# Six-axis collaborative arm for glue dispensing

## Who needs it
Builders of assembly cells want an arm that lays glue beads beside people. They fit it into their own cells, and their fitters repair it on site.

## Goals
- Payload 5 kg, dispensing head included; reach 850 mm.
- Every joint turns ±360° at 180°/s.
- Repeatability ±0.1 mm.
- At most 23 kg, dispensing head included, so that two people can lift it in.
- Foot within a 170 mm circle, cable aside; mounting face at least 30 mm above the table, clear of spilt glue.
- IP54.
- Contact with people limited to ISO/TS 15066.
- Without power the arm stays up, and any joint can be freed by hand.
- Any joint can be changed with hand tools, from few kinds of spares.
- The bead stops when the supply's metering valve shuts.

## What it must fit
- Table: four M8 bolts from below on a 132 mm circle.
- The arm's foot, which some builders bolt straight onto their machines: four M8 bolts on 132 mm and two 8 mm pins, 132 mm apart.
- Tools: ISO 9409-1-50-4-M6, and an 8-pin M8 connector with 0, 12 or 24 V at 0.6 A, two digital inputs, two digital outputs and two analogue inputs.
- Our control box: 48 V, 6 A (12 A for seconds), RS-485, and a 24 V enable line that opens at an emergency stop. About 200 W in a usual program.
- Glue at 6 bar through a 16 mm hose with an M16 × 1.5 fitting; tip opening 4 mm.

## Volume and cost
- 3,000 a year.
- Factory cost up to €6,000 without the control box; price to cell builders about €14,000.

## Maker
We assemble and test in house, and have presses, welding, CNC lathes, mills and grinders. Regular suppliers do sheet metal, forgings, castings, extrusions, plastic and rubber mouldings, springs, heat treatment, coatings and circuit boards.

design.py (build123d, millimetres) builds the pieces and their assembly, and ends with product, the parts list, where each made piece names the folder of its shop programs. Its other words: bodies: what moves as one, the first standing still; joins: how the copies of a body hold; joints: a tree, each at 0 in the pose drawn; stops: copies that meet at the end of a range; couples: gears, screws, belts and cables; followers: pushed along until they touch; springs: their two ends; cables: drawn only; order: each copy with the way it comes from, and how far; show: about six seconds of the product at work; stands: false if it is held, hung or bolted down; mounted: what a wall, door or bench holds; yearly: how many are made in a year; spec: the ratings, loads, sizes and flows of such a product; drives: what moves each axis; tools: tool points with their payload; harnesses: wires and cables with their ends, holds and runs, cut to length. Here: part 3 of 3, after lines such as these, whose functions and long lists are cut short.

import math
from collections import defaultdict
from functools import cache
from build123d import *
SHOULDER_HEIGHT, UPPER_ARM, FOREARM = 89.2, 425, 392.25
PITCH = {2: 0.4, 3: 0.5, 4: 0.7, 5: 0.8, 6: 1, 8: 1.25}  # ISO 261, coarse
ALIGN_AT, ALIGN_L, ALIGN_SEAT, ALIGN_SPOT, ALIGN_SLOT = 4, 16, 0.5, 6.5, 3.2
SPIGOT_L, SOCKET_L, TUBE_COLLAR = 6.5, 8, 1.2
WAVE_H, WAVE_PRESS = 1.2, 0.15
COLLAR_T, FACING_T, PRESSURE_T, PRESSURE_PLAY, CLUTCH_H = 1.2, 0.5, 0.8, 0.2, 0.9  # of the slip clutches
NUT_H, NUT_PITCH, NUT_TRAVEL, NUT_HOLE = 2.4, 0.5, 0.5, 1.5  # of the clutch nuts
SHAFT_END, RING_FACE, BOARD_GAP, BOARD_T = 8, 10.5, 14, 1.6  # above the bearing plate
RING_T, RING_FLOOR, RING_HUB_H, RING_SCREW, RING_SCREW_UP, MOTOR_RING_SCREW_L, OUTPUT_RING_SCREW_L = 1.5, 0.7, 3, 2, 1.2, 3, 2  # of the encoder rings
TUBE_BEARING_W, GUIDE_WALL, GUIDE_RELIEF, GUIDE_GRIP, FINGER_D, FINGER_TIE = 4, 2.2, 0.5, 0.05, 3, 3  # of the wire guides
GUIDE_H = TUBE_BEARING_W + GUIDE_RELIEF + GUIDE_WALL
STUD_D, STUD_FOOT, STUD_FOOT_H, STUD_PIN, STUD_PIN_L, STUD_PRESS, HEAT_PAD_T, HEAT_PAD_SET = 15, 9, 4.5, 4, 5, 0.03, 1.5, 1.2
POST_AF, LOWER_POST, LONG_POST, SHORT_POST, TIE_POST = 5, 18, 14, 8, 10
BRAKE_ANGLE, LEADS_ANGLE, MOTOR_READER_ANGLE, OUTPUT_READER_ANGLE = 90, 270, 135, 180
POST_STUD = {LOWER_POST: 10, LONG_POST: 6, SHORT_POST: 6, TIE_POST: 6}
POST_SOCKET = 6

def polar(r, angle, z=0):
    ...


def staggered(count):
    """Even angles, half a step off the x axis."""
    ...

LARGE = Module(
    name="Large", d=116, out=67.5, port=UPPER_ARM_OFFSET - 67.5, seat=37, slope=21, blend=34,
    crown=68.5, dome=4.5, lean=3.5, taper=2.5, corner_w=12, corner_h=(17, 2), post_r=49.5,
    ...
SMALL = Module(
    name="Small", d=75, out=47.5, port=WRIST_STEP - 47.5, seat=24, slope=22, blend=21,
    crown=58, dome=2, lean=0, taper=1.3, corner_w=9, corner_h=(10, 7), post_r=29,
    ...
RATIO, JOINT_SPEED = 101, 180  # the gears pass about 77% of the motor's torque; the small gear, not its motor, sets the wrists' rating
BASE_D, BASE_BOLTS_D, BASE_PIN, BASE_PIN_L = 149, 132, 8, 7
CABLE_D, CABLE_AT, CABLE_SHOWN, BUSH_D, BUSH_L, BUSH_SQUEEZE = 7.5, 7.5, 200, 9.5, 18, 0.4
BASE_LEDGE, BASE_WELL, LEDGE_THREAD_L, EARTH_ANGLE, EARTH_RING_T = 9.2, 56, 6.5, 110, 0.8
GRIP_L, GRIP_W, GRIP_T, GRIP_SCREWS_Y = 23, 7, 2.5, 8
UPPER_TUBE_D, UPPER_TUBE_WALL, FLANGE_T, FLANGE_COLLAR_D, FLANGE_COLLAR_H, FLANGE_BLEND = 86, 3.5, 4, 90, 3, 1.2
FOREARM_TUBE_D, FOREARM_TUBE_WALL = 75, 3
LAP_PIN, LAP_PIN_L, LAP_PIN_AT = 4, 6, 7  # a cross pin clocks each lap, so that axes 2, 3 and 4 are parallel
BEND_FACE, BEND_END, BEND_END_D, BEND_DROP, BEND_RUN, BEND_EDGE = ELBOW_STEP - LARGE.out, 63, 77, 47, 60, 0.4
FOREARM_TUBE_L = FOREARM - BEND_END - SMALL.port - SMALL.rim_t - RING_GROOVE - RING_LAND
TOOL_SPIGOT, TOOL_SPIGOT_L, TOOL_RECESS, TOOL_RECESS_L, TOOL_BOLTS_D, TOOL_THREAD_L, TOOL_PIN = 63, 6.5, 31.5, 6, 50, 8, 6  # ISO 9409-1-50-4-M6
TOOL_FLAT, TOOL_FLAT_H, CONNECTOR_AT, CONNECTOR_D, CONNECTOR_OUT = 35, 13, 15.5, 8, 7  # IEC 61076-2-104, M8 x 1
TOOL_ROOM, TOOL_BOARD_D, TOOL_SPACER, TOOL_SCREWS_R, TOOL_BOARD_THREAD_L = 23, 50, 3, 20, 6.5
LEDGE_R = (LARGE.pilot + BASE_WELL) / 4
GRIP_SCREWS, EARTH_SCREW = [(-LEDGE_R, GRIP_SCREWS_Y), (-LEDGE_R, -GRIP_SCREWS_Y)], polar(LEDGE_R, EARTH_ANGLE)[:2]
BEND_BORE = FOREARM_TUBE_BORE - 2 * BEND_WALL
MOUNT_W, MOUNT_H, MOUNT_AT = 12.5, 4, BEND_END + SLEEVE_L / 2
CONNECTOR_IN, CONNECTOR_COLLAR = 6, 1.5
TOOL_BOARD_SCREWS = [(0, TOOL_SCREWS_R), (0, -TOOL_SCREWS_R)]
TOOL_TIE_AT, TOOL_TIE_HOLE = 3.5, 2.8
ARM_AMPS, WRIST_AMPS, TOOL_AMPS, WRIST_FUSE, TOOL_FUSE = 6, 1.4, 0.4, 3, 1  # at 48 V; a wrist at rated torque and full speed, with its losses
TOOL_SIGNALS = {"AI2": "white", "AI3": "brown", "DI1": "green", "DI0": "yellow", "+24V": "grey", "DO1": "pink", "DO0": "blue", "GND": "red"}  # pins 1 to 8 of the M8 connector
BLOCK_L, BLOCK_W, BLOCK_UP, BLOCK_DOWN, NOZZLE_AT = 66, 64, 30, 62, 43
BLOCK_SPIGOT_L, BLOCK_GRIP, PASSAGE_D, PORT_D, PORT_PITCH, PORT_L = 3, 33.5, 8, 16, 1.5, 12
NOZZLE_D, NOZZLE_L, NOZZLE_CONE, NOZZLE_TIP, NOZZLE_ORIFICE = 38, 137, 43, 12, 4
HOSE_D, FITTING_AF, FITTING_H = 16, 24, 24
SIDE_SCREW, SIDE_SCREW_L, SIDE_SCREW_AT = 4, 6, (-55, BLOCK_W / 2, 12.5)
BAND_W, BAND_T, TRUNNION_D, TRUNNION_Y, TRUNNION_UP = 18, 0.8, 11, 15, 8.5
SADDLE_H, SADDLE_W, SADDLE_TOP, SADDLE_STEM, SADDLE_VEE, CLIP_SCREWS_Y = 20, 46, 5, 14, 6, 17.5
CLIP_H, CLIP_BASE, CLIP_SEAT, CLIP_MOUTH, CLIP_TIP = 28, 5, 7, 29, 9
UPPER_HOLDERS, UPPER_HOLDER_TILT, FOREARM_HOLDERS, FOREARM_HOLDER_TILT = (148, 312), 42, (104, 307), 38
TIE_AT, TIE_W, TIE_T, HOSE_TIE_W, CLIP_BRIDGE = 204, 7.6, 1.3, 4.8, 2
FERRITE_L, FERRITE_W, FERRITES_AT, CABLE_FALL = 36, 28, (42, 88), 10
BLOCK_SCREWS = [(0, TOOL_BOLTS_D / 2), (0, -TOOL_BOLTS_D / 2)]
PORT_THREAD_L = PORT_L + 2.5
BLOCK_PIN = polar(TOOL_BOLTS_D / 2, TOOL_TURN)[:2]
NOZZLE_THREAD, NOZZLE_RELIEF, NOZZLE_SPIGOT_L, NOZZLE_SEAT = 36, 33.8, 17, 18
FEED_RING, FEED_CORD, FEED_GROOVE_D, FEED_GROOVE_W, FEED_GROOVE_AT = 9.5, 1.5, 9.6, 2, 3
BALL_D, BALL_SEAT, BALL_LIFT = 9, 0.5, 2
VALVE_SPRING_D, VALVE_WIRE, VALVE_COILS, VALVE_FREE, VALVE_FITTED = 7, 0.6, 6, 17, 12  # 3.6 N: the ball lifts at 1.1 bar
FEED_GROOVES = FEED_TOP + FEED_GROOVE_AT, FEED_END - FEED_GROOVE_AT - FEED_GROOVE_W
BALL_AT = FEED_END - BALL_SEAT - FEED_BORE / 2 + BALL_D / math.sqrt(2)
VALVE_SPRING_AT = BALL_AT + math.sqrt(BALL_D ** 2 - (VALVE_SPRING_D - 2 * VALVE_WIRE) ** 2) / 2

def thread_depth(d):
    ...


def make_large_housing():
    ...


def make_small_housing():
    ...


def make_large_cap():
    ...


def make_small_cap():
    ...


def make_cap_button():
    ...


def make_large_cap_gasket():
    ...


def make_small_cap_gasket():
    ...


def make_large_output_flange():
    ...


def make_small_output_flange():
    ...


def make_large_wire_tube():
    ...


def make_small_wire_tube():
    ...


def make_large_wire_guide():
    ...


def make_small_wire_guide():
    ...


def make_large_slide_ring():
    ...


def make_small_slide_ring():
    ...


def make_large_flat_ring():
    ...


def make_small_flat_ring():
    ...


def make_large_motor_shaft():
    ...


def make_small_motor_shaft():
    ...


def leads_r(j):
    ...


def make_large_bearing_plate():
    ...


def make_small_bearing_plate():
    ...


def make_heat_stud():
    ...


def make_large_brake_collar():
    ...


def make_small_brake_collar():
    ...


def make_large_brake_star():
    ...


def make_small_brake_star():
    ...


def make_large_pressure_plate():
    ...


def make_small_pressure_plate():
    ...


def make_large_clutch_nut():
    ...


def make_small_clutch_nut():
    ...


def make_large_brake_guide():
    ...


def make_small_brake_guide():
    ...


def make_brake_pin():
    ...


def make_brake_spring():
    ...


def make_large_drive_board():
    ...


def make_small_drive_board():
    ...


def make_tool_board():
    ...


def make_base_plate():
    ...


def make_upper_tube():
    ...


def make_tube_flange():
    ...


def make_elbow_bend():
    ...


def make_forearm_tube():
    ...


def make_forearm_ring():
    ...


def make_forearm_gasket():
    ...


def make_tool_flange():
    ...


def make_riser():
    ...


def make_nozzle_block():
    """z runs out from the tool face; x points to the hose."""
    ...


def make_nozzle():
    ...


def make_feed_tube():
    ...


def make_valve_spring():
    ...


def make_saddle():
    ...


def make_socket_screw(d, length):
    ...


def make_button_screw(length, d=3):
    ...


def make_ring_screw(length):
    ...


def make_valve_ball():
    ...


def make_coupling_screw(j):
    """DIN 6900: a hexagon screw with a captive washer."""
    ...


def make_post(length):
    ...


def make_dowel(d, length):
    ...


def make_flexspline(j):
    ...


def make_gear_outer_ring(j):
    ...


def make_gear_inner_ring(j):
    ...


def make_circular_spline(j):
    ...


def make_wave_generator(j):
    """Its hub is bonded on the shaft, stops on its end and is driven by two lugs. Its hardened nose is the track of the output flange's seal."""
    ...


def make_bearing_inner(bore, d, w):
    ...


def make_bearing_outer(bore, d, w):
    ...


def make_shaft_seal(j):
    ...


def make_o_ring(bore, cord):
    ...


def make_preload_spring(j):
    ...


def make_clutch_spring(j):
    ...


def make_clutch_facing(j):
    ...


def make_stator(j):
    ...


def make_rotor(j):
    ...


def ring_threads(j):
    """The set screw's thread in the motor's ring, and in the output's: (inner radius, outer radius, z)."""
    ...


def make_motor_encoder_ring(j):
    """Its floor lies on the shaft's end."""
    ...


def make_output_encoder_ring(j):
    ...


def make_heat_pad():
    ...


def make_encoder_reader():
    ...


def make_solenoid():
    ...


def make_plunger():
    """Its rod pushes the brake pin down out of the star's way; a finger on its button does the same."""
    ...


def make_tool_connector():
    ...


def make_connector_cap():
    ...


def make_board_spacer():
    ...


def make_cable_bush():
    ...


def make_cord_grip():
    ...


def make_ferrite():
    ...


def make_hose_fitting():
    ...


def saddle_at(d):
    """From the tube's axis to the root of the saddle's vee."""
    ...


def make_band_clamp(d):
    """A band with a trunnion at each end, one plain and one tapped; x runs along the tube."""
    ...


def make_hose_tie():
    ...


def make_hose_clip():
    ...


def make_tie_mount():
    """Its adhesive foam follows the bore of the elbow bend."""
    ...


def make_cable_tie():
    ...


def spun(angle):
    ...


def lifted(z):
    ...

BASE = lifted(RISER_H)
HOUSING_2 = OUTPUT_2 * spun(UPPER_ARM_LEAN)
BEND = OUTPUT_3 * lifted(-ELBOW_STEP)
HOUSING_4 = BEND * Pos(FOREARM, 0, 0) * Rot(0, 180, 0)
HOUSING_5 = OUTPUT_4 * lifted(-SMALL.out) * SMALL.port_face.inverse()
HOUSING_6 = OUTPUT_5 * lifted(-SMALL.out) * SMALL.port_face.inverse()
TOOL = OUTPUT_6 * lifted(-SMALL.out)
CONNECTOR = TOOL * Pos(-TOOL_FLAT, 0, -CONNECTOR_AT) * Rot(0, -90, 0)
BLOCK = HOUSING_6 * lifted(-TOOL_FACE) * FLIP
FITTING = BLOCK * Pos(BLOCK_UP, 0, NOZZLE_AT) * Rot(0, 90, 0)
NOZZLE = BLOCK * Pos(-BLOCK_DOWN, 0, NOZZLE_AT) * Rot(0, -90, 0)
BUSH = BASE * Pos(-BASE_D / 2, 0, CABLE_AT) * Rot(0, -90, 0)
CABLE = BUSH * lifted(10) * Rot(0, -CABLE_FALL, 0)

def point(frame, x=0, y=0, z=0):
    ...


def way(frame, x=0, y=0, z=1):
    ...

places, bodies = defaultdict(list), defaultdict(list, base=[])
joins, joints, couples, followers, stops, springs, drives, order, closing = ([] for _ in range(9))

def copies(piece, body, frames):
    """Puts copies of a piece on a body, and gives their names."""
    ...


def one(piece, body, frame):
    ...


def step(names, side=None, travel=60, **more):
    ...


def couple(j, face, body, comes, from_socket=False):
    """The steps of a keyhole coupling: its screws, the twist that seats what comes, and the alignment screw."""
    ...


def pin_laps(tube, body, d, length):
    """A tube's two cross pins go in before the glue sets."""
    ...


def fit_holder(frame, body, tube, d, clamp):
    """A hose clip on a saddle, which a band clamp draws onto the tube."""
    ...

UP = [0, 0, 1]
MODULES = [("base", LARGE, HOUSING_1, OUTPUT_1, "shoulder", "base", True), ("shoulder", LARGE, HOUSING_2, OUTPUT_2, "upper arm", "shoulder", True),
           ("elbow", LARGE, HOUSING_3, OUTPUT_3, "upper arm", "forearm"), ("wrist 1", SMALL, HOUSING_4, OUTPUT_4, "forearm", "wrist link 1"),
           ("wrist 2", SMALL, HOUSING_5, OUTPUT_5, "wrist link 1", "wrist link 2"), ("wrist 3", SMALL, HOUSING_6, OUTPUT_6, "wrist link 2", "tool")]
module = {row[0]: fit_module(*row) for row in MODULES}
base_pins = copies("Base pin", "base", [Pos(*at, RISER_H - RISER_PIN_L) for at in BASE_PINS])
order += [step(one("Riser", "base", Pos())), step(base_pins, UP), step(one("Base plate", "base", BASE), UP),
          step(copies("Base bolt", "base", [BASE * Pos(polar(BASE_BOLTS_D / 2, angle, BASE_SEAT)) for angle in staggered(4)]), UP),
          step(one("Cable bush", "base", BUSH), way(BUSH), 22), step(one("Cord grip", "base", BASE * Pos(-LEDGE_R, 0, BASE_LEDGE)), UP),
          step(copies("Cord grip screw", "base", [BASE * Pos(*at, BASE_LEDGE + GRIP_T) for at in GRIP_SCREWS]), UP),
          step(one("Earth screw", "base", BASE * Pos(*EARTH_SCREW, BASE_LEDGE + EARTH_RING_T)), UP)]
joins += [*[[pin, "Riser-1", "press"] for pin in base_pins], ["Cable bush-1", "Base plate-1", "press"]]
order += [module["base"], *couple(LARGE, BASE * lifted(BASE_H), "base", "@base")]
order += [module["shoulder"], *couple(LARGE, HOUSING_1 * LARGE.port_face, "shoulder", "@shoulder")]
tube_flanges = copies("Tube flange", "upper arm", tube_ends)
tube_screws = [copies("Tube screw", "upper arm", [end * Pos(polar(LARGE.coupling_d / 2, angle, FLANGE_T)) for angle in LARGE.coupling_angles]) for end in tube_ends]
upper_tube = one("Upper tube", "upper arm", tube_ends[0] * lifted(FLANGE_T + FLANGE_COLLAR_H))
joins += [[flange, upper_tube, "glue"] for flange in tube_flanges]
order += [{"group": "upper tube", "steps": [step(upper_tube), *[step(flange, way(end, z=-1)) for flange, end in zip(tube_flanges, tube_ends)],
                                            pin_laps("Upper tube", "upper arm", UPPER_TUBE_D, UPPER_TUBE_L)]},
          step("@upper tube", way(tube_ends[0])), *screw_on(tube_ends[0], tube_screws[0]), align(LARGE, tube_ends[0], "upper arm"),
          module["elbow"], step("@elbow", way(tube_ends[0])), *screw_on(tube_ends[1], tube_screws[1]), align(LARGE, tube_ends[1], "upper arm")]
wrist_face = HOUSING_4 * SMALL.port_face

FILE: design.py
bend, forearm_ring = one("Elbow bend", "forearm", BEND), one("Forearm ring", "forearm", wrist_face)
forearm_tube = one("Forearm tube", "forearm", BEND * Pos(BEND_END, 0, 0) * Rot(0, 90, 0))
tie_mount = one("Tie mount", "forearm", BEND * Pos(MOUNT_AT, 0, 0))
joins += [[forearm_tube, bend, "glue"], [forearm_ring, forearm_tube, "glue"], [tie_mount, bend, "glue"]]
screws, *seating = couple(LARGE, BEND * lifted(BEND_FACE), "forearm", "@forearm", from_socket=True)
order += [{"group": "forearm", "steps": [step(bend), step(tie_mount, path=[way(BEND, z=5), way(BEND, 30, 0, 0)]), step(forearm_tube, way(BEND, 1, 0, 0)), step(forearm_ring, way(BEND, 1, 0, 0)),
                                         pin_laps("Forearm tube", "forearm", FOREARM_TUBE_D, FOREARM_TUBE_L), screws]}, *seating]

# Wrist joints
for name, frame, body in (("wrist 1", HOUSING_4, "forearm"), ("wrist 2", HOUSING_5, "wrist link 1"), ("wrist 3", HOUSING_6, "wrist link 2")):
    screws, *seating = couple(SMALL, frame * SMALL.port_face, body, f"@{name}", from_socket=True)
    module[name]["steps"].append(screws)
    order += [module[name], *seating]
order.append(step(one("Forearm gasket", "forearm", wrist_face), way(wrist_face), 12))

# Tool flange
tool_floor = TOOL * lifted(-TOOL_ROOM)
screws, *seating = couple(SMALL, TOOL, "tool", "@tool flange", from_socket=True)
order += [{"group": "tool flange", "steps": [
    step(one("Tool flange", "tool", TOOL)), step(copies("Board spacer", "tool", [tool_floor * Pos(at) for at in TOOL_BOARD_SCREWS]), way(TOOL)),
    step(one("Tool board", "tool", tool_floor * lifted(TOOL_SPACER)), way(TOOL)),
    step(copies("Tool board screw", "tool", [tool_floor * Pos(*at, TOOL_SPACER + BOARD_T) for at in TOOL_BOARD_SCREWS]), way(TOOL)),
    step(one("Tool connector", "tool", CONNECTOR), way(CONNECTOR), 20), step(one("Connector cap", "tool", CONNECTOR), way(CONNECTOR), 20), screws]}, *seating, *closing]

# Nozzle head, hose holders and ferrites
valve_spring, ball = one("Valve spring", "tool", NOZZLE * lifted(VALVE_SPRING_AT)), one("Valve ball", "valve ball", NOZZLE * lifted(BALL_AT))
feed_tube, into_nozzle = one("Feed tube", "tool", NOZZLE), way(NOZZLE, z=-1)
feed_rings = copies("Nozzle O-ring", "tool", [NOZZLE * lifted(z + FEED_GROOVE_W / 2) for z in FEED_GROOVES])
joints.append({"name": "check valve", "type": "slide", "on": "tool", "moves": "valve ball", "at": point(NOZZLE, z=BALL_AT), "axis": way(NOZZLE), "range": [0, BALL_LIFT], "holds_by": "load"})
stops.append({"joint": "check valve", "at": 0, "between": [ball, feed_tube]})
springs.append({"copy": valve_spring, "from": ["tool", point(NOZZLE, z=VALVE_SPRING_AT + VALVE_FITTED)], "to": ["valve ball", point(NOZZLE, z=VALVE_SPRING_AT)]})

order += [{"group": "nozzle head", "steps": [
    step(one("Nozzle block", "tool", BLOCK)), step(one("Tool pin", "tool", BLOCK * Pos(*BLOCK_PIN, 0.5 - TOOL_PIN)), way(BLOCK, z=-1)),
    {"group": "feed tube", "steps": [step(feed_tube), step(feed_rings[0], into_nozzle, 10), step(feed_rings[1], way(NOZZLE), 10)]},
    {"group": "nozzle", "steps": [step(one("Nozzle", "tool", NOZZLE)), *[step(piece, into_nozzle, NOZZLE_L) for piece in (valve_spring, ball, "@feed tube")]]},
    step("@nozzle", way(NOZZLE), 80), step(one("Hose fitting", "tool", FITTING), way(FITTING)),
    step(one("Side screw", "tool", BLOCK * Pos(SIDE_SCREW_AT) * Rot(-90, 0, 0)), way(BLOCK, 0, 1, 0), 20)]},
    step("@nozzle head", way(BLOCK)), step(copies("Block screw", "tool", [BLOCK * Pos(*at, BLOCK_GRIP) for at in BLOCK_SCREWS]), way(BLOCK), 80)]
joins.append(["Tool pin-1", "Nozzle block-1", "press"])
forearm_holders = [BEND * Pos(x, 0, 0) * Rot(-90 - FOREARM_HOLDER_TILT, 0, 0) for x in FOREARM_HOLDERS]
for x in UPPER_HOLDERS:
    order += fit_holder(HOUSING_2 * Pos(x, 0, 0) * Rot(UPPER_HOLDER_TILT - 90, 0, 0), "upper arm", upper_tube, UPPER_TUBE_D, "Upper band clamp")
spare_tie = one("Spare hose tie", "upper arm", places["Hose clip"][0])
joins.append([spare_tie, "Hose clip-1", "tie"])
order.append(step(spare_tie, in_place="tied"))
for frame in forearm_holders:
    order += fit_holder(frame, "forearm", forearm_tube, FOREARM_TUBE_D, "Forearm band clamp")
    hose_tie = one("Hose tie", "forearm", places["Hose clip"][-1])
    joins.append([hose_tie, f"Hose clip-{len(places['Hose clip'])}", "tie"])
    order.append(step(hose_tie, in_place="tied"))
order += [step(one("Cable tie", "forearm", BEND * Pos(TIE_AT, 0, 0) * Rot(0, 90, 0) * spun(140)), in_place="tied"),
          step(copies("Ferrite", "base", [CABLE * lifted(z) for z in FERRITES_AT]), UP)]  # each is snapped shut round the cable
joins.append(["Cable tie-1", forearm_tube, "tie"])

# The dispensing hose rises from the floor behind the elbow, is tied into the forearm's clips and arches over the wrist.
hose_lift = saddle_at(FOREARM_TUBE_D) + SADDLE_H + CLIP_BASE + HOSE_D / 2
hose = {"d": HOSE_D, "finish": "#b9ad98 paint", "through": [
    ["base", [-330, 140, HOSE_D / 2], [-0.2, -1, 0]], ["forearm", point(BEND, -18, -116, -52), way(BEND, 0.3, 1, 0)], ["forearm", point(BEND, 32, 18, -48), way(BEND, 0.6, 0.8, 0.1)],
    *[["forearm", point(frame, z=hose_lift), way(frame, 1, 0, 0)] for frame in (*forearm_holders, forearm_holders[1] * Pos(40, 0, -3) * Rot(0, 10, 0))],
    ["forearm", point(BEND, FOREARM + 34, 14, -72), way(BEND, 1, -0.4, 0.35)], ["tool", point(BLOCK, 126, -38, NOZZLE_AT - 4), way(BLOCK, -0.3, 0.9, 0.2)],
    ["tool", point(FITTING, z=FITTING_H), way(FITTING, z=-1)]]}


PORT_PLUG, TUBE_PLUG, MOTOR_PLUG = "J1", "J2", "J3"
COLOURS = {"+48V": "red", "GND": "black", "BUS_A": "white", "BUS_B": "green", "ENABLE": "orange", "PE": "green-yellow"}
UNFUSED, BUS_AMPS = "+48V_IN", 0.05
LINK_NETS = ("+48V", "+48V", "GND", "GND", "BUS_A", "BUS_B", "ENABLE")
SIGNALS = LINK_NETS[4:]
WRIST_NETS = (UNFUSED, UNFUSED, *LINK_NETS[2:])  # the supply passes from plug to plug ahead of the board's own fuse
TOOL_NETS = WRIST_NETS[:-1]
ARM_CORES = [*[(net, *((0.34, BUS_AMPS) if net in SIGNALS else (0.5, ARM_AMPS / 2))) for net in LINK_NETS], ("PE", 0.75, 0)]
GRIPPED_AT = CABLE_AT - (BUSH_D - CABLE_D) / 2 + 0.1  # the cord grip presses the jacket into its trough
BOARDS = [f"{size} drive board-{k}" for size in ("Large", "Small") for k in (1, 2, 3)]


def plug_nets(j):
    return LINK_NETS if j is LARGE else WRIST_NETS


def link_end(nets, plug, tail, tie, lead, after):
    """Plug and tie, the wires between them, and where they are led on; "after" is the step at which both are closed."""
    return {"nets": nets, "plug": {**plug, "after": after}, "tail": tail, "tie": {**tie, "after": after}, "way": lead}


def port_end(k, after):
    """At joint k's port plug. It is tied to the post, and goes down past the motor to the port's axis."""
    _, j, frame, *_ = MODULES[k]
    x = (j.sleeve_d / 2 + j.r - j.wall) / 2
    bow, slant = (point(frame, x - 1, 5, j.board_top), 40) if j is LARGE else (point(frame, j.notch_at, 0, j.board_top + 18), 0)
    tie = {"tie": f"Tie post-{k + 1}", "at": point(frame, j.tie_r + (POST_AF + j.bundle) / 2 + 1, 0, j.plate_top + TIE_POST / 2 + 1), "along": way(frame * Rot(-slant, 0, 0))}
    return link_end(plug_nets(j), {"board": BOARDS[k], "ref": PORT_PLUG}, [j.port_tail, bow], tie,
                    [point(frame, x, 0, j.plate_at), point(frame, j.port - SOCKET_L)], after)


def tube_end(k, after):
    """At joint k's tube plug. It is tied to the wire guide's finger, and goes down the axis. Its contacts go into their housing after threading."""
    _, j, frame, *_ = MODULES[k]
    z = j.board_top + GUIDE_H + j.finger_h - FINGER_TIE
    tie = {"tie": BOARDS[k].replace("drive board", "wire guide"), "at": point(frame, z=z), "along": way(frame)}
    return link_end(plug_nets(j), {"board": BOARDS[k], "ref": TUBE_PLUG, "fitted_in_place": True}, [j.tube_tail, point(frame, -8, 0, z + (8 if j is LARGE else 6))], tie,
                    [point(frame, z=j.plate_at), point(frame, z=j.gear_face)], after)


def link_wires(start, end, sizes, amps):
    """The supply takes two wires and contacts each way."""
    return [[first if first == net else f"{first}>{net}", f"in.{pin}", f"out.{pin}", f"{sizes[net in SIGNALS]} {COLOURS[colour]}", BUS_AMPS if net in SIGNALS else round(amps / 2, 2)]
            for pin, (first, net, colour) in enumerate(zip(start, end, LINK_NETS), 1)]


def link(name, after, start, free, end, sizes, amps, **holds):
    """Supply, bus and enable line from one board to the next. A joint's twist stays between the ties, which are closed with it at the controller's zero."""
    via = ["in", *start["tail"], "first tie", *free[:1], *start["way"], *free[1:], *end["way"][::-1], "last tie", *end["tail"], "out"]
    return {"name": name, "after": after, "ends": {"in": start["plug"], "out": end["plug"]}, "holds": {"first tie": start["tie"], **holds, "last tie": end["tie"]},
            "runs": [{"via": via, "cover": "twisted"}], "wires": link_wires(start["nets"], end["nets"], sizes, amps)}


def motor_leads(name, j, frame, board):
    out, stator = frame * spun(LEADS_ANGLE), board.replace("drive board", "stator")
    gauge, amps, length = j.leads
    return {"name": f"Motor leads, {name}", "after": stator,
            "ends": {"motor": {"on": stator, "by": "lead", "at": point(out, leads_r(j) + 0.5, 0, j.stack_top + j.coil_h), "out": way(out * Rot(0, 25, 0)),
                               "row": way(out, 0, 1, 0), "pitch": 2.2},
                     "board": {"board": board, "ref": MOTOR_PLUG, "after": f"@{name} board"}},
            "runs": [["motor", length, point(out, j.notch_at + 2, 0, j.star_at), point(out, j.notch_at + 6, 0, j.board_at), "board"]],
            "wires": [[phase, f"motor.{pin}", f"board.{pin}", f"AWG{gauge} PTFE {colour}", amps] for pin, (phase, colour) in enumerate(zip("UVW", ("red", "white", "black")), 1)]}


base_end = tube_end(0, "@base")
tool_tie = {"tie": "Tool board-1", "at": point(tool_floor, TOOL_TIE_AT, 0, TOOL_SPACER + BOARD_T + SMALL.bundle / 2 + 0.5), "along": way(TOOL, 1, 0, 0)}
tool_end = link_end(TOOL_NETS, {"board": "Tool board-1", "ref": "J1"}, [7], tool_tie, [point(TOOL, -3, 0, -CONNECTOR_AT), point(TOOL, z=-SOCKET_L)], "Tool board-1")
bend_tie = {"tie": tie_mount, "at": point(BEND, MOUNT_AT, 0, MOUNT_H + (LARGE.bundle - BEND_BORE) / 2), "along": way(BEND, 1, 0, 0)}
HEAVY_WIRES, FOREARM_WIRES = ("0.5 mm2 silicone", "AWG22 PTFE flex"), ("AWG22 PTFE flex", "AWG22 PTFE flex")  # supply, signals
TORSION_WIRES = ("AWG26 PTFE flex", "AWG28 PTFE flex")  # fine-stranded; they bear 400 degrees each way over the 101 mm from the tie to the wire tube's mouth
harnesses = [
    *[motor_leads(name, j, frame, board) for (name, j, frame, *_), board in zip(MODULES, BOARDS)],
    {"name": "Arm cable", "after": "Cable bush-1",  # it runs on for 6 m to its plug at the control box
     "ends": {"box": {"by": "open", "at": point(CABLE, z=CABLE_SHOWN), "out": way(CABLE, z=-1)},
              "in": {"by": "strip", "at": point(BASE, 2 - BASE_WELL / 2, 0, GRIPPED_AT), "along": way(BUSH, z=-1)},
              "earth": {"on": "Earth screw-1", "by": "ring M3", "at": point(BASE, *EARTH_SCREW, BASE_LEDGE), "out": [0, -1, 0], "row": UP, "after": "Earth screw-1"},
              "out": base_end["plug"]},
     "holds": {"bush": {"by": "Cable bush-1", "at": point(BUSH, z=1.5 - BUSH_L / 2), "along": way(BUSH)},
               "grip": {"by": "Cord grip-1", "at": point(BASE, -LEDGE_R, 0, GRIPPED_AT), "along": way(BUSH), "after": "Cord grip-1"}, "tie": base_end["tie"],
               **{f"ferrite {k}": {"by": f"Ferrite-{k}", "at": point(CABLE, z=z), "along": way(CABLE), "after": f"Ferrite-{k}"} for k, z in enumerate(FERRITES_AT, 1)}},
     "runs": [["box", 113, "ferrite 2", 46, "ferrite 1", 60, "bush", 30.5, "grip", 10.5, "in"], ["in", 36, "earth"],
              {"via": ["in", 176, *base_end["way"][::-1], "tie", *base_end["tail"], "out"], "cover": "twisted"}],
     "cables": [{"kind": "8x0.5 screened grey cable", "d": CABLE_D, "from": "box", "to": "in",
                 "cores": [[net, str(pin), str(pin), f"{COLOURS[net]} {area} mm2", amps] for pin, (net, area, amps) in enumerate(ARM_CORES, 1)]}],
     "wires": [[net, f"in.{pin}", "earth.1" if net == "PE" else f"out.{pin}", f"{area} mm2 flex {COLOURS[net]}", amps] for pin, (net, area, amps) in enumerate(ARM_CORES, 1)]},
    link("Shoulder link", "@base", port_end(0, "@base"), [194], tube_end(1, "@shoulder"), HEAVY_WIRES, ARM_AMPS),
    link("Upper arm link", "@shoulder", port_end(1, "@shoulder"), [395], port_end(2, "@elbow"), HEAVY_WIRES, ARM_AMPS),
    link("Forearm link", tie_mount, tube_end(2, "@forearm"), [250, point(BEND, 12, 0, 5), "bend", 320], port_end(3, "@wrist 1"), FOREARM_WIRES, 3 * WRIST_AMPS + TOOL_AMPS, bend=bend_tie),
    link("Wrist 1 link", "@wrist 2 board", tube_end(3, "@wrist 2"), [142], port_end(4, "@wrist 2 board"), TORSION_WIRES, 2 * WRIST_AMPS + TOOL_AMPS),
    link("Wrist 2 link", "@wrist 3 board", tube_end(4, "@wrist 3"), [140], port_end(5, "@wrist 3 board"), TORSION_WIRES, WRIST_AMPS + TOOL_AMPS),
    link("Tool link", "Tool board-1", tube_end(5, "@tool flange"), [128], tool_end, TORSION_WIRES, TOOL_AMPS),
    {"name": "Tool leads", "after": "Tool connector-1",
     "ends": {"socket": {"on": "Tool connector-1", "by": "lead", "at": point(CONNECTOR, z=-CONNECTOR_IN), "out": way(CONNECTOR, z=-1), "row": way(TOOL, 0, -1, 0), "pitch": 0.8},
              "board": {"board": "Tool board-1", "ref": "J2", "fitted_in_place": True}},
     "runs": [["socket", 18, "board"]],
     "wires": [[net, f"socket.{pin}", f"board.{pin}", f"AWG28 PTFE {colour}", 0.6 if pin > 4 else 0.01] for pin, (net, colour) in enumerate(TOOL_SIGNALS.items(), 1)]}]


# ================================================================ the list of pieces
ALUMINIUM, GREY, BLUE = "aluminium 6061-T6", "#6f6d70 paint", "#8fbfdc plastic"


def made(name, material, finish, **more):
    return {name: {"folder": name.lower().replace(" ", "_"), "material": material, "finish": finish, **more}}


def bought(name, what, finish="steel", **more):
    return {name: {"bought": what, "finish": finish, **more}}


def thread(male, d, start, end, pitch=None):
    """Between two points, or two heights on the z axis."""
    start, end = [list(p) if isinstance(p, tuple) else [0, 0, p] for p in (start, end)]
    return {"male": male, "d": d, "pitch": pitch or PITCH[d], "from": start, "to": end}


def module_pieces(j):
    size, g, tapped = j.name, j.grams, j.gear_face + j.spline_t
    gear = f"strain wave reducer, hat type, size {j.gear_size}, high torque, ratio {RATIO - 1} ({RATIO}:1 with the flexspline held), with crossed roller bearing; hub bored {j.generator_bore} H7, with two drive lugs and a hardened seal land"
    motor = f"frameless servo motor {j.stator_d} x {j.stack_l}, 48 V, {j.motor}"
    bearing = f"sealed ball bearing {j.bearing}, {j.journal} x {j.bearing_d} x {j.bearing_w}"
    tube_bearing = f"sealed ball bearing {j.tube_bearing_name}, {j.tube_journal} x {j.tube_bearing_d} x {TUBE_BEARING_W}"
    motor_thread, output_thread = ([thread(False, RING_SCREW, (-inner, 0, z), (-outer, 0, z))] for inner, outer, z in ring_threads(j))
    gear_threads = [thread(False, j.screw, polar(j.inner_d / 2, angle, tapped), polar(j.inner_d / 2, angle, tapped + thread_depth(j.screw))) for angle in staggered(j.inner_screws)]
    return {
        **made(f"{size} housing", "aluminium A380", GREY), **made(f"{size} cap", "ABS", BLUE), **made(f"{size} cap gasket", "foam", "black rubber"),
        **made(f"{size} output flange", ALUMINIUM, "aluminium"), **made(f"{size} wire tube", ALUMINIUM, "aluminium"),
        **made(f"{size} slide ring", "PTFE", "#e4e4e2 plastic"), **made(f"{size} flat ring", "rubber NBR", "black rubber"),
        **made(f"{size} motor shaft", "alloy steel 42CrMo4", "steel", threads=[thread(True, j.journal, j.shaft_end, j.thread_at, NUT_PITCH)]),
        **made(f"{size} clutch nut", "free-cutting steel 11SMnPb30", "blackened steel", threads=[thread(False, j.journal, NUT_H, 0, NUT_PITCH)]),
        **made(f"{size} bearing plate", ALUMINIUM, "aluminium"), **made(f"{size} pressure plate", "steel C45", "blackened steel"),
        **made(f"{size} brake collar", "phosphor bronze", "bronze"), **made(f"{size} brake star", "steel C45", "blackened steel"),
        **made(f"{size} brake guide", "alloy steel 42CrMo4", "steel"), **made(f"{size} wire guide", "PA6-GF30", "black plastic", set=True),
        **made(f"{size} drive board", "FR4", "green plastic"),
        **bought(f"{size} stator", motor, "copper", grams=g["stator"]), **bought(f"{size} rotor", motor, grams=g["rotor"]),
        **bought(f"{size} flexspline", gear, grams=g["flexspline"]), **bought(f"{size} gear outer ring", gear, grams=g["outer"]),
        **bought(f"{size} gear inner ring", gear, grams=g["inner"], threads=gear_threads), **bought(f"{size} circular spline", gear, grams=g["spline"]),
        **bought(f"{size} wave generator", gear, grams=g["generator"]),
        **bought(f"{size} bearing inner", bearing, grams=g["bearing"]), **bought(f"{size} bearing outer", bearing, grams=g["bearing"]),
        **bought(f"{size} tube bearing inner", tube_bearing, grams=g["tube_bearing"]), **bought(f"{size} tube bearing outer", tube_bearing, grams=g["tube_bearing"]),
        **bought(f"{size} shaft seal", f"rotary lip seal {j.journal} x {j.seal_d} x {j.seal_w}", "black rubber", material="rubber NBR", grams=g["seal"]),
        **bought(f"{size} O-ring", f"ORING {j.o_ring}x{j.o_cord}", "black rubber", material="rubber NBR"),
        **bought(f"{size} preload spring", f"wave spring washer for a {j.bearing_d} bore, {j.preload} N at {WAVE_H} high", material="spring steel", flexible=True),
        **bought(f"{size} clutch spring", f"wave spring washer for a {j.journal} shaft, {j.clutch} N at {CLUTCH_H} high", material="spring steel", flexible=True),
        **bought(f"{size} clutch facing", f"resin-bonded friction washer {j.journal + 0.5} x {j.facing_d} x {FACING_T}, dry, friction 0.35 on steel", "#5a4636 plastic", material="phenolic laminate"),
        **bought(f"{size} motor encoder ring", f"incremental magnetic encoder ring {j.nut_d} x {j.motor_ring} on a steel hub", "blackened steel", grams=g["motor_ring"], threads=motor_thread),
        **bought(f"{size} output encoder ring", f"absolute magnetic encoder ring {j.output_ring} on a steel hub", "blackened steel", grams=g["output_ring"], threads=output_thread),
        **bought(f"{size} gear screw", f"ISO4762 M{j.screw}x{j.outer_l}", "blackened steel"), **bought(f"{size} output screw", f"ISO4762 M{j.screw}x{j.inner_l}", "blackened steel"),
        **bought(f"{size} coupling screw", f"hexagon screw with captive washer DIN 6900 M{j.screw}x{j.coupling_l}", "zinc steel", threads=[thread(True, j.screw, 0, j.washer_t - j.coupling_l)])}


def post_piece(name, length):
    return bought(name, f"hexagon spacer M3 x {length}, male and female", "brass", material="brass C360",
                  threads=[thread(True, 3, 0, -POST_STUD[length]), thread(False, 3, length, length - POST_SOCKET)])


def clamp_piece(name, d):
    z = saddle_at(d) + TRUNNION_UP
    return bought(name, f"band clamp {d} x {BAND_W} with trunnions", "chrome", material="stainless steel 304", flexible=True,
                  threads=[thread(False, 6, (0, TRUNNION_Y - TRUNNION_D / 2, z), (0, TRUNNION_Y + TRUNNION_D / 2, z))])


SOLENOID = "push solenoid 11 x 12 for board mounting, 12 V, 0.6 W holding after a 0.4 A pulse, 2.5 mm stroke, with finger button"
pieces = {
    **module_pieces(LARGE), **module_pieces(SMALL),
    **made("Brake pin", "alloy steel 42CrMo4", "steel"), **made("Brake spring", "spring steel", "steel"), **made("Cap button", "rubber NBR", "black rubber"), **made("Heat stud", ALUMINIUM, "aluminium"),
    **bought("Heat pad", f"self-adhesive thermal pad {STUD_D} x {HEAT_PAD_T}, 3 W/mK", "grey rubber", material="silicone"),
    **made("Base plate", ALUMINIUM, "aluminium"), **made("Upper tube", ALUMINIUM, "aluminium"), **made("Tube flange", ALUMINIUM, "aluminium"),
    **made("Elbow bend", "aluminium A356", GREY), **made("Forearm tube", ALUMINIUM, "aluminium"), **made("Forearm ring", ALUMINIUM, "aluminium"),
    **made("Forearm gasket", "rubber NBR", "black rubber"), **made("Tool flange", ALUMINIUM, "aluminium"), **made("Tool board", "FR4", "green plastic"),
    **made("Riser", ALUMINIUM, "aluminium"),
    **made("Saddle", ALUMINIUM, "aluminium", threads=[thread(False, 4, (0, y, SADDLE_H), (0, y, SADDLE_H - SADDLE_TOP)) for y in (CLIP_SCREWS_Y, -CLIP_SCREWS_Y)]),
    **made("Nozzle block", ALUMINIUM, "aluminium", threads=[thread(False, d, (start, 0, NOZZLE_AT), (end, 0, NOZZLE_AT), PORT_PITCH)
                                                           for d, start, end in ((NOZZLE_THREAD, -BLOCK_DOWN, PORT_THREAD_L - BLOCK_DOWN), (PORT_D, BLOCK_UP, BLOCK_UP - PORT_THREAD_L))]),
    **made("Nozzle", ALUMINIUM, "nickel", threads=[thread(True, NOZZLE_THREAD, -3, 1 - PORT_L, PORT_PITCH)]),
    **made("Feed tube", ALUMINIUM, "aluminium"), **made("Valve spring", "stainless steel 304", "stainless steel"), **bought("Valve ball", f"BALL {BALL_D}", "stainless steel"),
    **bought("Nozzle O-ring", f"ORING {FEED_RING}x{FEED_CORD}", "black rubber", material="rubber FKM"),
    **bought("Side screw", f"ISO7380 M{SIDE_SCREW}x{SIDE_SCREW_L}", "stainless steel"), **bought("Lap pin", f"ISO2338 {LAP_PIN}x{LAP_PIN_L}", "stainless steel"),
    **bought("Motor ring screw", f"ISO4026 M{RING_SCREW}x{MOTOR_RING_SCREW_L}"), **bought("Output ring screw", f"ISO4026 M{RING_SCREW}x{OUTPUT_RING_SCREW_L}"),
    **bought("Brake solenoid", SOLENOID, "zinc steel", grams=7), **bought("Solenoid plunger", SOLENOID, grams=2),
    **bought("Motor encoder reader", "incremental magnetic read head, 3.3 V", "black plastic", grams=0.3),
    **bought("Output encoder reader", "absolute magnetic read head, 3.3 V, SPI", "black plastic", grams=0.3),
    **post_piece("Board post", LOWER_POST), **post_piece("Long cap post", LONG_POST), **post_piece("Short cap post", SHORT_POST), **post_piece("Tie post", TIE_POST),
    **bought("Cap screw", "ISO7380 M3x6", "stainless steel"), **bought("Alignment screw", f"ISO7380 M3x{ALIGN_L}", "stainless steel"),
    **bought("Tube screw", "ISO4762 M4x12", "stainless steel"), **bought("Base bolt", "ISO4762 M8x25", "zinc steel"),
    **bought("Base pin", "ISO2338 8x16"), **bought("Tool pin", "ISO2338 6x12"), **bought("Tool board screw", "ISO7380 M3x10", "stainless steel"),
    **bought("Block screw", "ISO4762 M6x40", "stainless steel"), **bought("Clamp screw", "ISO4762 M6x40", "stainless steel"), **bought("Clip screw", "ISO4762 M4x12", "blackened steel"),
    **bought("Board spacer", f"nylon spacer 3.2 x 6 x {TOOL_SPACER}", "white plastic", material="PA6"),
    **bought("Tool connector", "M8 panel connector, 8 pins, 30 V 1.5 A, with leads", "nickel", grams=5,
             threads=[thread(True, CONNECTOR_D, 0, -CONNECTOR_IN, 1), thread(True, CONNECTOR_D, CONNECTOR_COLLAR, CONNECTOR_OUT, 1)]),
    **bought("Connector cap", "M8 protective cap", "nickel", grams=2, threads=[thread(False, CONNECTOR_D, CONNECTOR_COLLAR, CONNECTOR_OUT + 1.5, 1)]),
    **bought("Cable bush", f"sleeve grommet for {CABLE_D} mm cable", "black rubber", material="rubber NBR"),
    **bought("Cord grip", f"cable clamp bar, holes {2 * GRIP_SCREWS_Y} apart", "zinc steel", material="steel DC01"),
    **bought("Cord grip screw", "ISO7380 M3x8", "stainless steel"), **bought("Earth screw", "ISO7380 M3x6", "stainless steel"),
    **bought("Ferrite", f"clip-on ferrite for {CABLE_D} mm cable", "#bdb9b2 plastic", grams=60),
    **bought("Hose fitting", "hose fitting M16x1.5 with captive seal ring and swivel nut", "#a8977c paint", material="brass C360", threads=[thread(True, PORT_D, 0, -PORT_L, PORT_PITCH)]),
    **clamp_piece("Upper band clamp", UPPER_TUBE_D), **clamp_piece("Forearm band clamp", FOREARM_TUBE_D),
    **bought("Hose clip", "conduit clip 29", "black plastic", material="PA6"), **bought("Hose tie", f"cable tie {HOSE_TIE_W} x 120", "black plastic", material="PA6", flexible=True),
    **bought("Spare hose tie", f"cable tie {HOSE_TIE_W} x 120, natural", "white plastic", material="PA6", flexible=True),
    **bought("Tie mount", f"self-adhesive cable tie mount {MOUNT_W} x {MOUNT_W}", "white plastic", material="PA6"),
    **bought("Cable tie", "cable tie 7.6 x 300", "white plastic", material="PA6", flexible=True)}


def placed(name, piece):
    return [place * piece for place in places[name]]


if __name__ == "__main__":
    assembly = Compound(children=[
        *placed("Large housing", make_large_housing()),  # Large housing
        *placed("Large cap", make_large_cap()),  # Large cap
        *placed("Large cap gasket", make_large_cap_gasket()),  # Large cap gasket
        *placed("Large output flange", make_large_output_flange()),  # Large output flange
        *placed("Large wire tube", make_large_wire_tube()),  # Large wire tube
        *placed("Large slide ring", make_large_slide_ring()),  # Large slide ring
        *placed("Large flat ring", make_large_flat_ring()),  # Large flat ring
        *placed("Large motor shaft", make_large_motor_shaft()),  # Large motor shaft
        *placed("Large bearing plate", make_large_bearing_plate()),  # Large bearing plate
        *placed("Large brake collar", make_large_brake_collar()),  # Large brake collar
        *placed("Large brake star", make_large_brake_star()),  # Large brake star
        *placed("Large brake guide", make_large_brake_guide()),  # Large brake guide
        *placed("Large wire guide", make_large_wire_guide()),  # Large wire guide
        *placed("Large drive board", make_large_drive_board()),  # Large drive board
        *placed("Large stator", make_stator(LARGE)),  # Large stator
        *placed("Large rotor", make_rotor(LARGE)),  # Large rotor
        *placed("Large flexspline", make_flexspline(LARGE)),  # Large flexspline
        *placed("Large gear outer ring", make_gear_outer_ring(LARGE)),  # Large gear outer ring
        *placed("Large gear inner ring", make_gear_inner_ring(LARGE)),  # Large gear inner ring
        *placed("Large circular spline", make_circular_spline(LARGE)),  # Large circular spline
        *placed("Large wave generator", make_wave_generator(LARGE)),  # Large wave generator
        *placed("Large bearing inner", make_bearing_inner(*LARGE.shaft_bearing)),  # Large bearing inner
        *placed("Large bearing outer", make_bearing_outer(*LARGE.shaft_bearing)),  # Large bearing outer
        *placed("Large tube bearing inner", make_bearing_inner(*LARGE.tube_bearing)),  # Large tube bearing inner
        *placed("Large tube bearing outer", make_bearing_outer(*LARGE.tube_bearing)),  # Large tube bearing outer
        *placed("Large shaft seal", make_shaft_seal(LARGE)),  # Large shaft seal
        *placed("Large preload spring", make_preload_spring(LARGE)),  # Large preload spring
        *placed("Large clutch spring", make_clutch_spring(LARGE)),  # Large clutch spring
        *placed("Large clutch facing", make_clutch_facing(LARGE)),  # Large clutch facing
        *placed("Large pressure plate", make_large_pressure_plate()),  # Large pressure plate
        *placed("Large clutch nut", make_large_clutch_nut()),  # Large clutch nut
        *placed("Large motor encoder ring", make_motor_encoder_ring(LARGE)),  # Large motor encoder ring
        *placed("Large output encoder ring", make_output_encoder_ring(LARGE)),  # Large output encoder ring
        *placed("Large coupling screw", make_coupling_screw(LARGE)),  # Large coupling screw
        *placed("Large O-ring", make_o_ring(LARGE.o_ring, LARGE.o_cord)),  # Large O-ring
        *placed("Large gear screw", make_socket_screw(LARGE.screw, LARGE.outer_l)),  # Large gear screw
        *placed("Large output screw", make_socket_screw(LARGE.screw, LARGE.inner_l)),  # Large output screw
        *placed("Small housing", make_small_housing()),  # Small housing
        *placed("Small cap", make_small_cap()),  # Small cap
        *placed("Small cap gasket", make_small_cap_gasket()),  # Small cap gasket
        *placed("Small output flange", make_small_output_flange()),  # Small output flange
        *placed("Small wire tube", make_small_wire_tube()),  # Small wire tube
        *placed("Small slide ring", make_small_slide_ring()),  # Small slide ring
        *placed("Small flat ring", make_small_flat_ring()),  # Small flat ring
        *placed("Small motor shaft", make_small_motor_shaft()),  # Small motor shaft
        *placed("Small bearing plate", make_small_bearing_plate()),  # Small bearing plate
        *placed("Small brake collar", make_small_brake_collar()),  # Small brake collar
        *placed("Small brake star", make_small_brake_star()),  # Small brake star
        *placed("Small brake guide", make_small_brake_guide()),  # Small brake guide
        *placed("Small wire guide", make_small_wire_guide()),  # Small wire guide
        *placed("Small drive board", make_small_drive_board()),  # Small drive board
        *placed("Small stator", make_stator(SMALL)),  # Small stator
        *placed("Small rotor", make_rotor(SMALL)),  # Small rotor
        *placed("Small flexspline", make_flexspline(SMALL)),  # Small flexspline
        *placed("Small gear outer ring", make_gear_outer_ring(SMALL)),  # Small gear outer ring
        *placed("Small gear inner ring", make_gear_inner_ring(SMALL)),  # Small gear inner ring
        *placed("Small circular spline", make_circular_spline(SMALL)),  # Small circular spline
        *placed("Small wave generator", make_wave_generator(SMALL)),  # Small wave generator

        *placed("Small bearing inner", make_bearing_inner(*SMALL.shaft_bearing)),  # Small bearing inner
        *placed("Small bearing outer", make_bearing_outer(*SMALL.shaft_bearing)),  # Small bearing outer
        *placed("Small tube bearing inner", make_bearing_inner(*SMALL.tube_bearing)),  # Small tube bearing inner
        *placed("Small tube bearing outer", make_bearing_outer(*SMALL.tube_bearing)),  # Small tube bearing outer
        *placed("Small shaft seal", make_shaft_seal(SMALL)),  # Small shaft seal
        *placed("Small preload spring", make_preload_spring(SMALL)),  # Small preload spring
        *placed("Small clutch spring", make_clutch_spring(SMALL)),  # Small clutch spring
        *placed("Small clutch facing", make_clutch_facing(SMALL)),  # Small clutch facing
        *placed("Small pressure plate", make_small_pressure_plate()),  # Small pressure plate
        *placed("Small clutch nut", make_small_clutch_nut()),  # Small clutch nut
        *placed("Small motor encoder ring", make_motor_encoder_ring(SMALL)),  # Small motor encoder ring
        *placed("Small output encoder ring", make_output_encoder_ring(SMALL)),  # Small output encoder ring
        *placed("Small coupling screw", make_coupling_screw(SMALL)),  # Small coupling screw
        *placed("Small O-ring", make_o_ring(SMALL.o_ring, SMALL.o_cord)),  # Small O-ring
        *placed("Small gear screw", make_socket_screw(SMALL.screw, SMALL.outer_l)),  # Small gear screw
        *placed("Small output screw", make_socket_screw(SMALL.screw, SMALL.inner_l)),  # Small output screw
        *placed("Brake pin", make_brake_pin()),  # Brake pin
        *placed("Brake spring", make_brake_spring()),  # Brake spring
        *placed("Cap button", make_cap_button()),  # Cap button
        *placed("Heat stud", make_heat_stud()),  # Heat stud
        *placed("Heat pad", make_heat_pad()),  # Heat pad
        *placed("Base plate", make_base_plate()),  # Base plate
        *placed("Upper tube", make_upper_tube()),  # Upper tube
        *placed("Tube flange", make_tube_flange()),  # Tube flange
        *placed("Elbow bend", make_elbow_bend()),  # Elbow bend
        *placed("Forearm tube", make_forearm_tube()),  # Forearm tube
        *placed("Forearm ring", make_forearm_ring()),  # Forearm ring
        *placed("Forearm gasket", make_forearm_gasket()),  # Forearm gasket
        *placed("Tool flange", make_tool_flange()),  # Tool flange
        *placed("Tool board", make_tool_board()),  # Tool board
        *placed("Riser", make_riser()),  # Riser
        *placed("Saddle", make_saddle()),  # Saddle
        *placed("Nozzle block", make_nozzle_block()),  # Nozzle block
        *placed("Nozzle", make_nozzle()),  # Nozzle
        *placed("Feed tube", make_feed_tube()),  # Feed tube
        *placed("Valve spring", make_valve_spring()),  # Valve spring
        *placed("Valve ball", make_valve_ball()),  # Valve ball
        *placed("Side screw", make_button_screw(SIDE_SCREW_L, SIDE_SCREW)),  # Side screw
        *placed("Board spacer", make_board_spacer()),  # Board spacer
        *placed("Tool connector", make_tool_connector()),  # Tool connector
        *placed("Connector cap", make_connector_cap()),  # Connector cap
        *placed("Cable bush", make_cable_bush()),  # Cable bush
        *placed("Cord grip", make_cord_grip()),  # Cord grip
        *placed("Cord grip screw", make_button_screw(8)),  # Cord grip screw
        *placed("Earth screw", make_button_screw(6)),  # Earth screw
        *placed("Nozzle O-ring", make_o_ring(FEED_RING, FEED_CORD)),  # Nozzle O-ring
        *placed("Ferrite", make_ferrite()),  # Ferrite
        *placed("Hose fitting", make_hose_fitting()),  # Hose fitting
        *placed("Hose clip", make_hose_clip()),  # Hose clip
        *placed("Hose tie", make_hose_tie()),  # Hose tie
        *placed("Spare hose tie", make_hose_tie()),  # Spare hose tie
        *placed("Cable tie", make_cable_tie()),  # Cable tie
        *placed("Tie mount", make_tie_mount()),  # Tie mount
        *placed("Brake solenoid", make_solenoid()),  # Brake solenoid
        *placed("Solenoid plunger", make_plunger()),  # Solenoid plunger
        *placed("Motor encoder reader", make_encoder_reader()),  # Motor encoder reader
        *placed("Output encoder reader", make_encoder_reader()),  # Output encoder reader
        *placed("Board post", make_post(LOWER_POST)),  # Board post
        *placed("Long cap post", make_post(LONG_POST)),  # Long cap post
        *placed("Short cap post", make_post(SHORT_POST)),  # Short cap post
        *placed("Tie post", make_post(TIE_POST)),  # Tie post
        *placed("Motor ring screw", make_ring_screw(MOTOR_RING_SCREW_L)),  # Motor ring screw
        *placed("Output ring screw", make_ring_screw(OUTPUT_RING_SCREW_L)),  # Output ring screw
        *placed("Cap screw", make_button_screw(6)),  # Cap screw
        *placed("Alignment screw", make_button_screw(ALIGN_L)),  # Alignment screw
        *placed("Tool board screw", make_button_screw(10)),  # Tool board screw
        *placed("Tube screw", make_socket_screw(4, 12)),  # Tube screw
        *placed("Base bolt", make_socket_screw(8, 25)),  # Base bolt
        *placed("Block screw", make_socket_screw(6, 40)),  # Block screw
        *placed("Clamp screw", make_socket_screw(6, 40)),  # Clamp screw
        *placed("Clip screw", make_socket_screw(4, 12)),  # Clip screw
        *placed("Base pin", make_dowel(BASE_PIN, 16)),  # Base pin
        *placed("Tool pin", make_dowel(TOOL_PIN, 12)),  # Tool pin
        *placed("Lap pin", make_dowel(LAP_PIN, LAP_PIN_L)),  # Lap pin
        *placed("Upper band clamp", make_band_clamp(UPPER_TUBE_D)),  # Upper band clamp
        *placed("Forearm band clamp", make_band_clamp(FOREARM_TUBE_D)),  # Forearm band clamp
    ])

product = {
    "name": "Six-axis collaborative robot arm, 5 kg, 850 mm",
    "yearly": 3000,
    "pieces": pieces, "bodies": dict(bodies), "joins": joins, "joints": joints, "couples": couples, "followers": followers,
    "stops": stops, "springs": springs, "drives": drives,
    "tools": [{"on": "Tool flange-1", "at": point(BLOCK), "payload_kg": 5}],
    # 48 V, 6 A (12 A for seconds) comes from the control box through the arm cable, and runs on from board to board with the RS-485 bus and the enable line (24 V, 15 mA).
    # Every link has two wires and two contacts a pole, for the box's 6 A limit; the box trips at once on a short. At their ratings the wrists and the tool draw 4.6 A through
    # the forearm, then 3.2, 1.8 and 0.4 A. Each wrist taps the line through a slow 3 A fuse of its own (1.4 A rated, 2.8 A peak), and the tool through one of 1 A.
    # Each drive board has two step-down converters: 12 V, 0.6 A for gate drivers and brake solenoid, and 3.3 V, 0.15 A for both processors and both encoders.
    # Motors: a bridge of six 80 V transistors each, with a thermistor; 11.5 A rms rated and 15 A for seconds (large), 2.4 and 2.9 A (small).
    # At 180 deg/s they give back 34 V peak between lines, of the 45 V that the cable leaves at 12 A. A large bridge's 2.5 W go through the heat studs into the housing.
    # Brakes: a low-side switch each; solenoid and encoder readers are soldered to the board.
    # The tool board makes 0, 12 or 24 V, 0.6 A, and has two outputs and four inputs, through the tool leads to the M8 connector.
    # The stop buttons are on the control box, and have two channels. One opens the enable line: on every drive board a diode then turns the 12 V off, whatever the rail
    # or a processor does, so the gates shut and the springs raise the brake pins. The other drops the relays in the 48 V, whose back contacts lay the box's braking resistor
    # across the arm's rail; below 39 V the 12 V goes off too. Either processor of a joint can also stop it, and the second reads the enable line, so that a stuck one is found.
    # The output encoders are absolute over one turn; the box counts and stores the turn, and has it confirmed after a joint was moved without power.
    # The arm cable's earth core ends on the base plate; its screen shares that terminal
    "harnesses": harnesses,
    "cables": [hose],
    # Coupling screws go in loose, and are tightened over the slide ring after the twist, before the flat ring shuts the seam
    "order": order,
    "show": [{"move": {"shoulder": -45, "elbow": 15, "wrist 1": -30}, "seconds": 1.3},
             {"move": {"base": -45, "wrist 2": -30}, "seconds": 1},
             {"move": {"base": 35, "shoulder": -65, "elbow": 35, "wrist 2": 25, "wrist 3": 25}, "seconds": 1.4},
             {"move": {"base": 0, "shoulder": 0, "elbow": 0, "wrist 1": 0, "wrist 2": 0, "wrist 3": 0}, "seconds": 1.5}],
    "stands": False, "mounted": ["Riser-1"],
    # The arm weighs 18.4 kg; riser, nozzle head and holders add an estimated 2.3 kg.
    "spec": {"grams": 20700, "volts": 48, "watts": 200, "ip": 54, "mates": [["Tool flange-1", "PCD 50"], ["Base plate-1", "PCD 132"]],
             "flows": [{"of": "glue", "bar": 6, "in": point(FITTING, z=FITTING_H - 2), "out": point(NOZZLE, z=NOZZLE_L - 2), "bore": NOZZLE_ORIFICE,
                        "open": {"check valve": BALL_LIFT}, "shut": {"check valve": 0}}]},
}
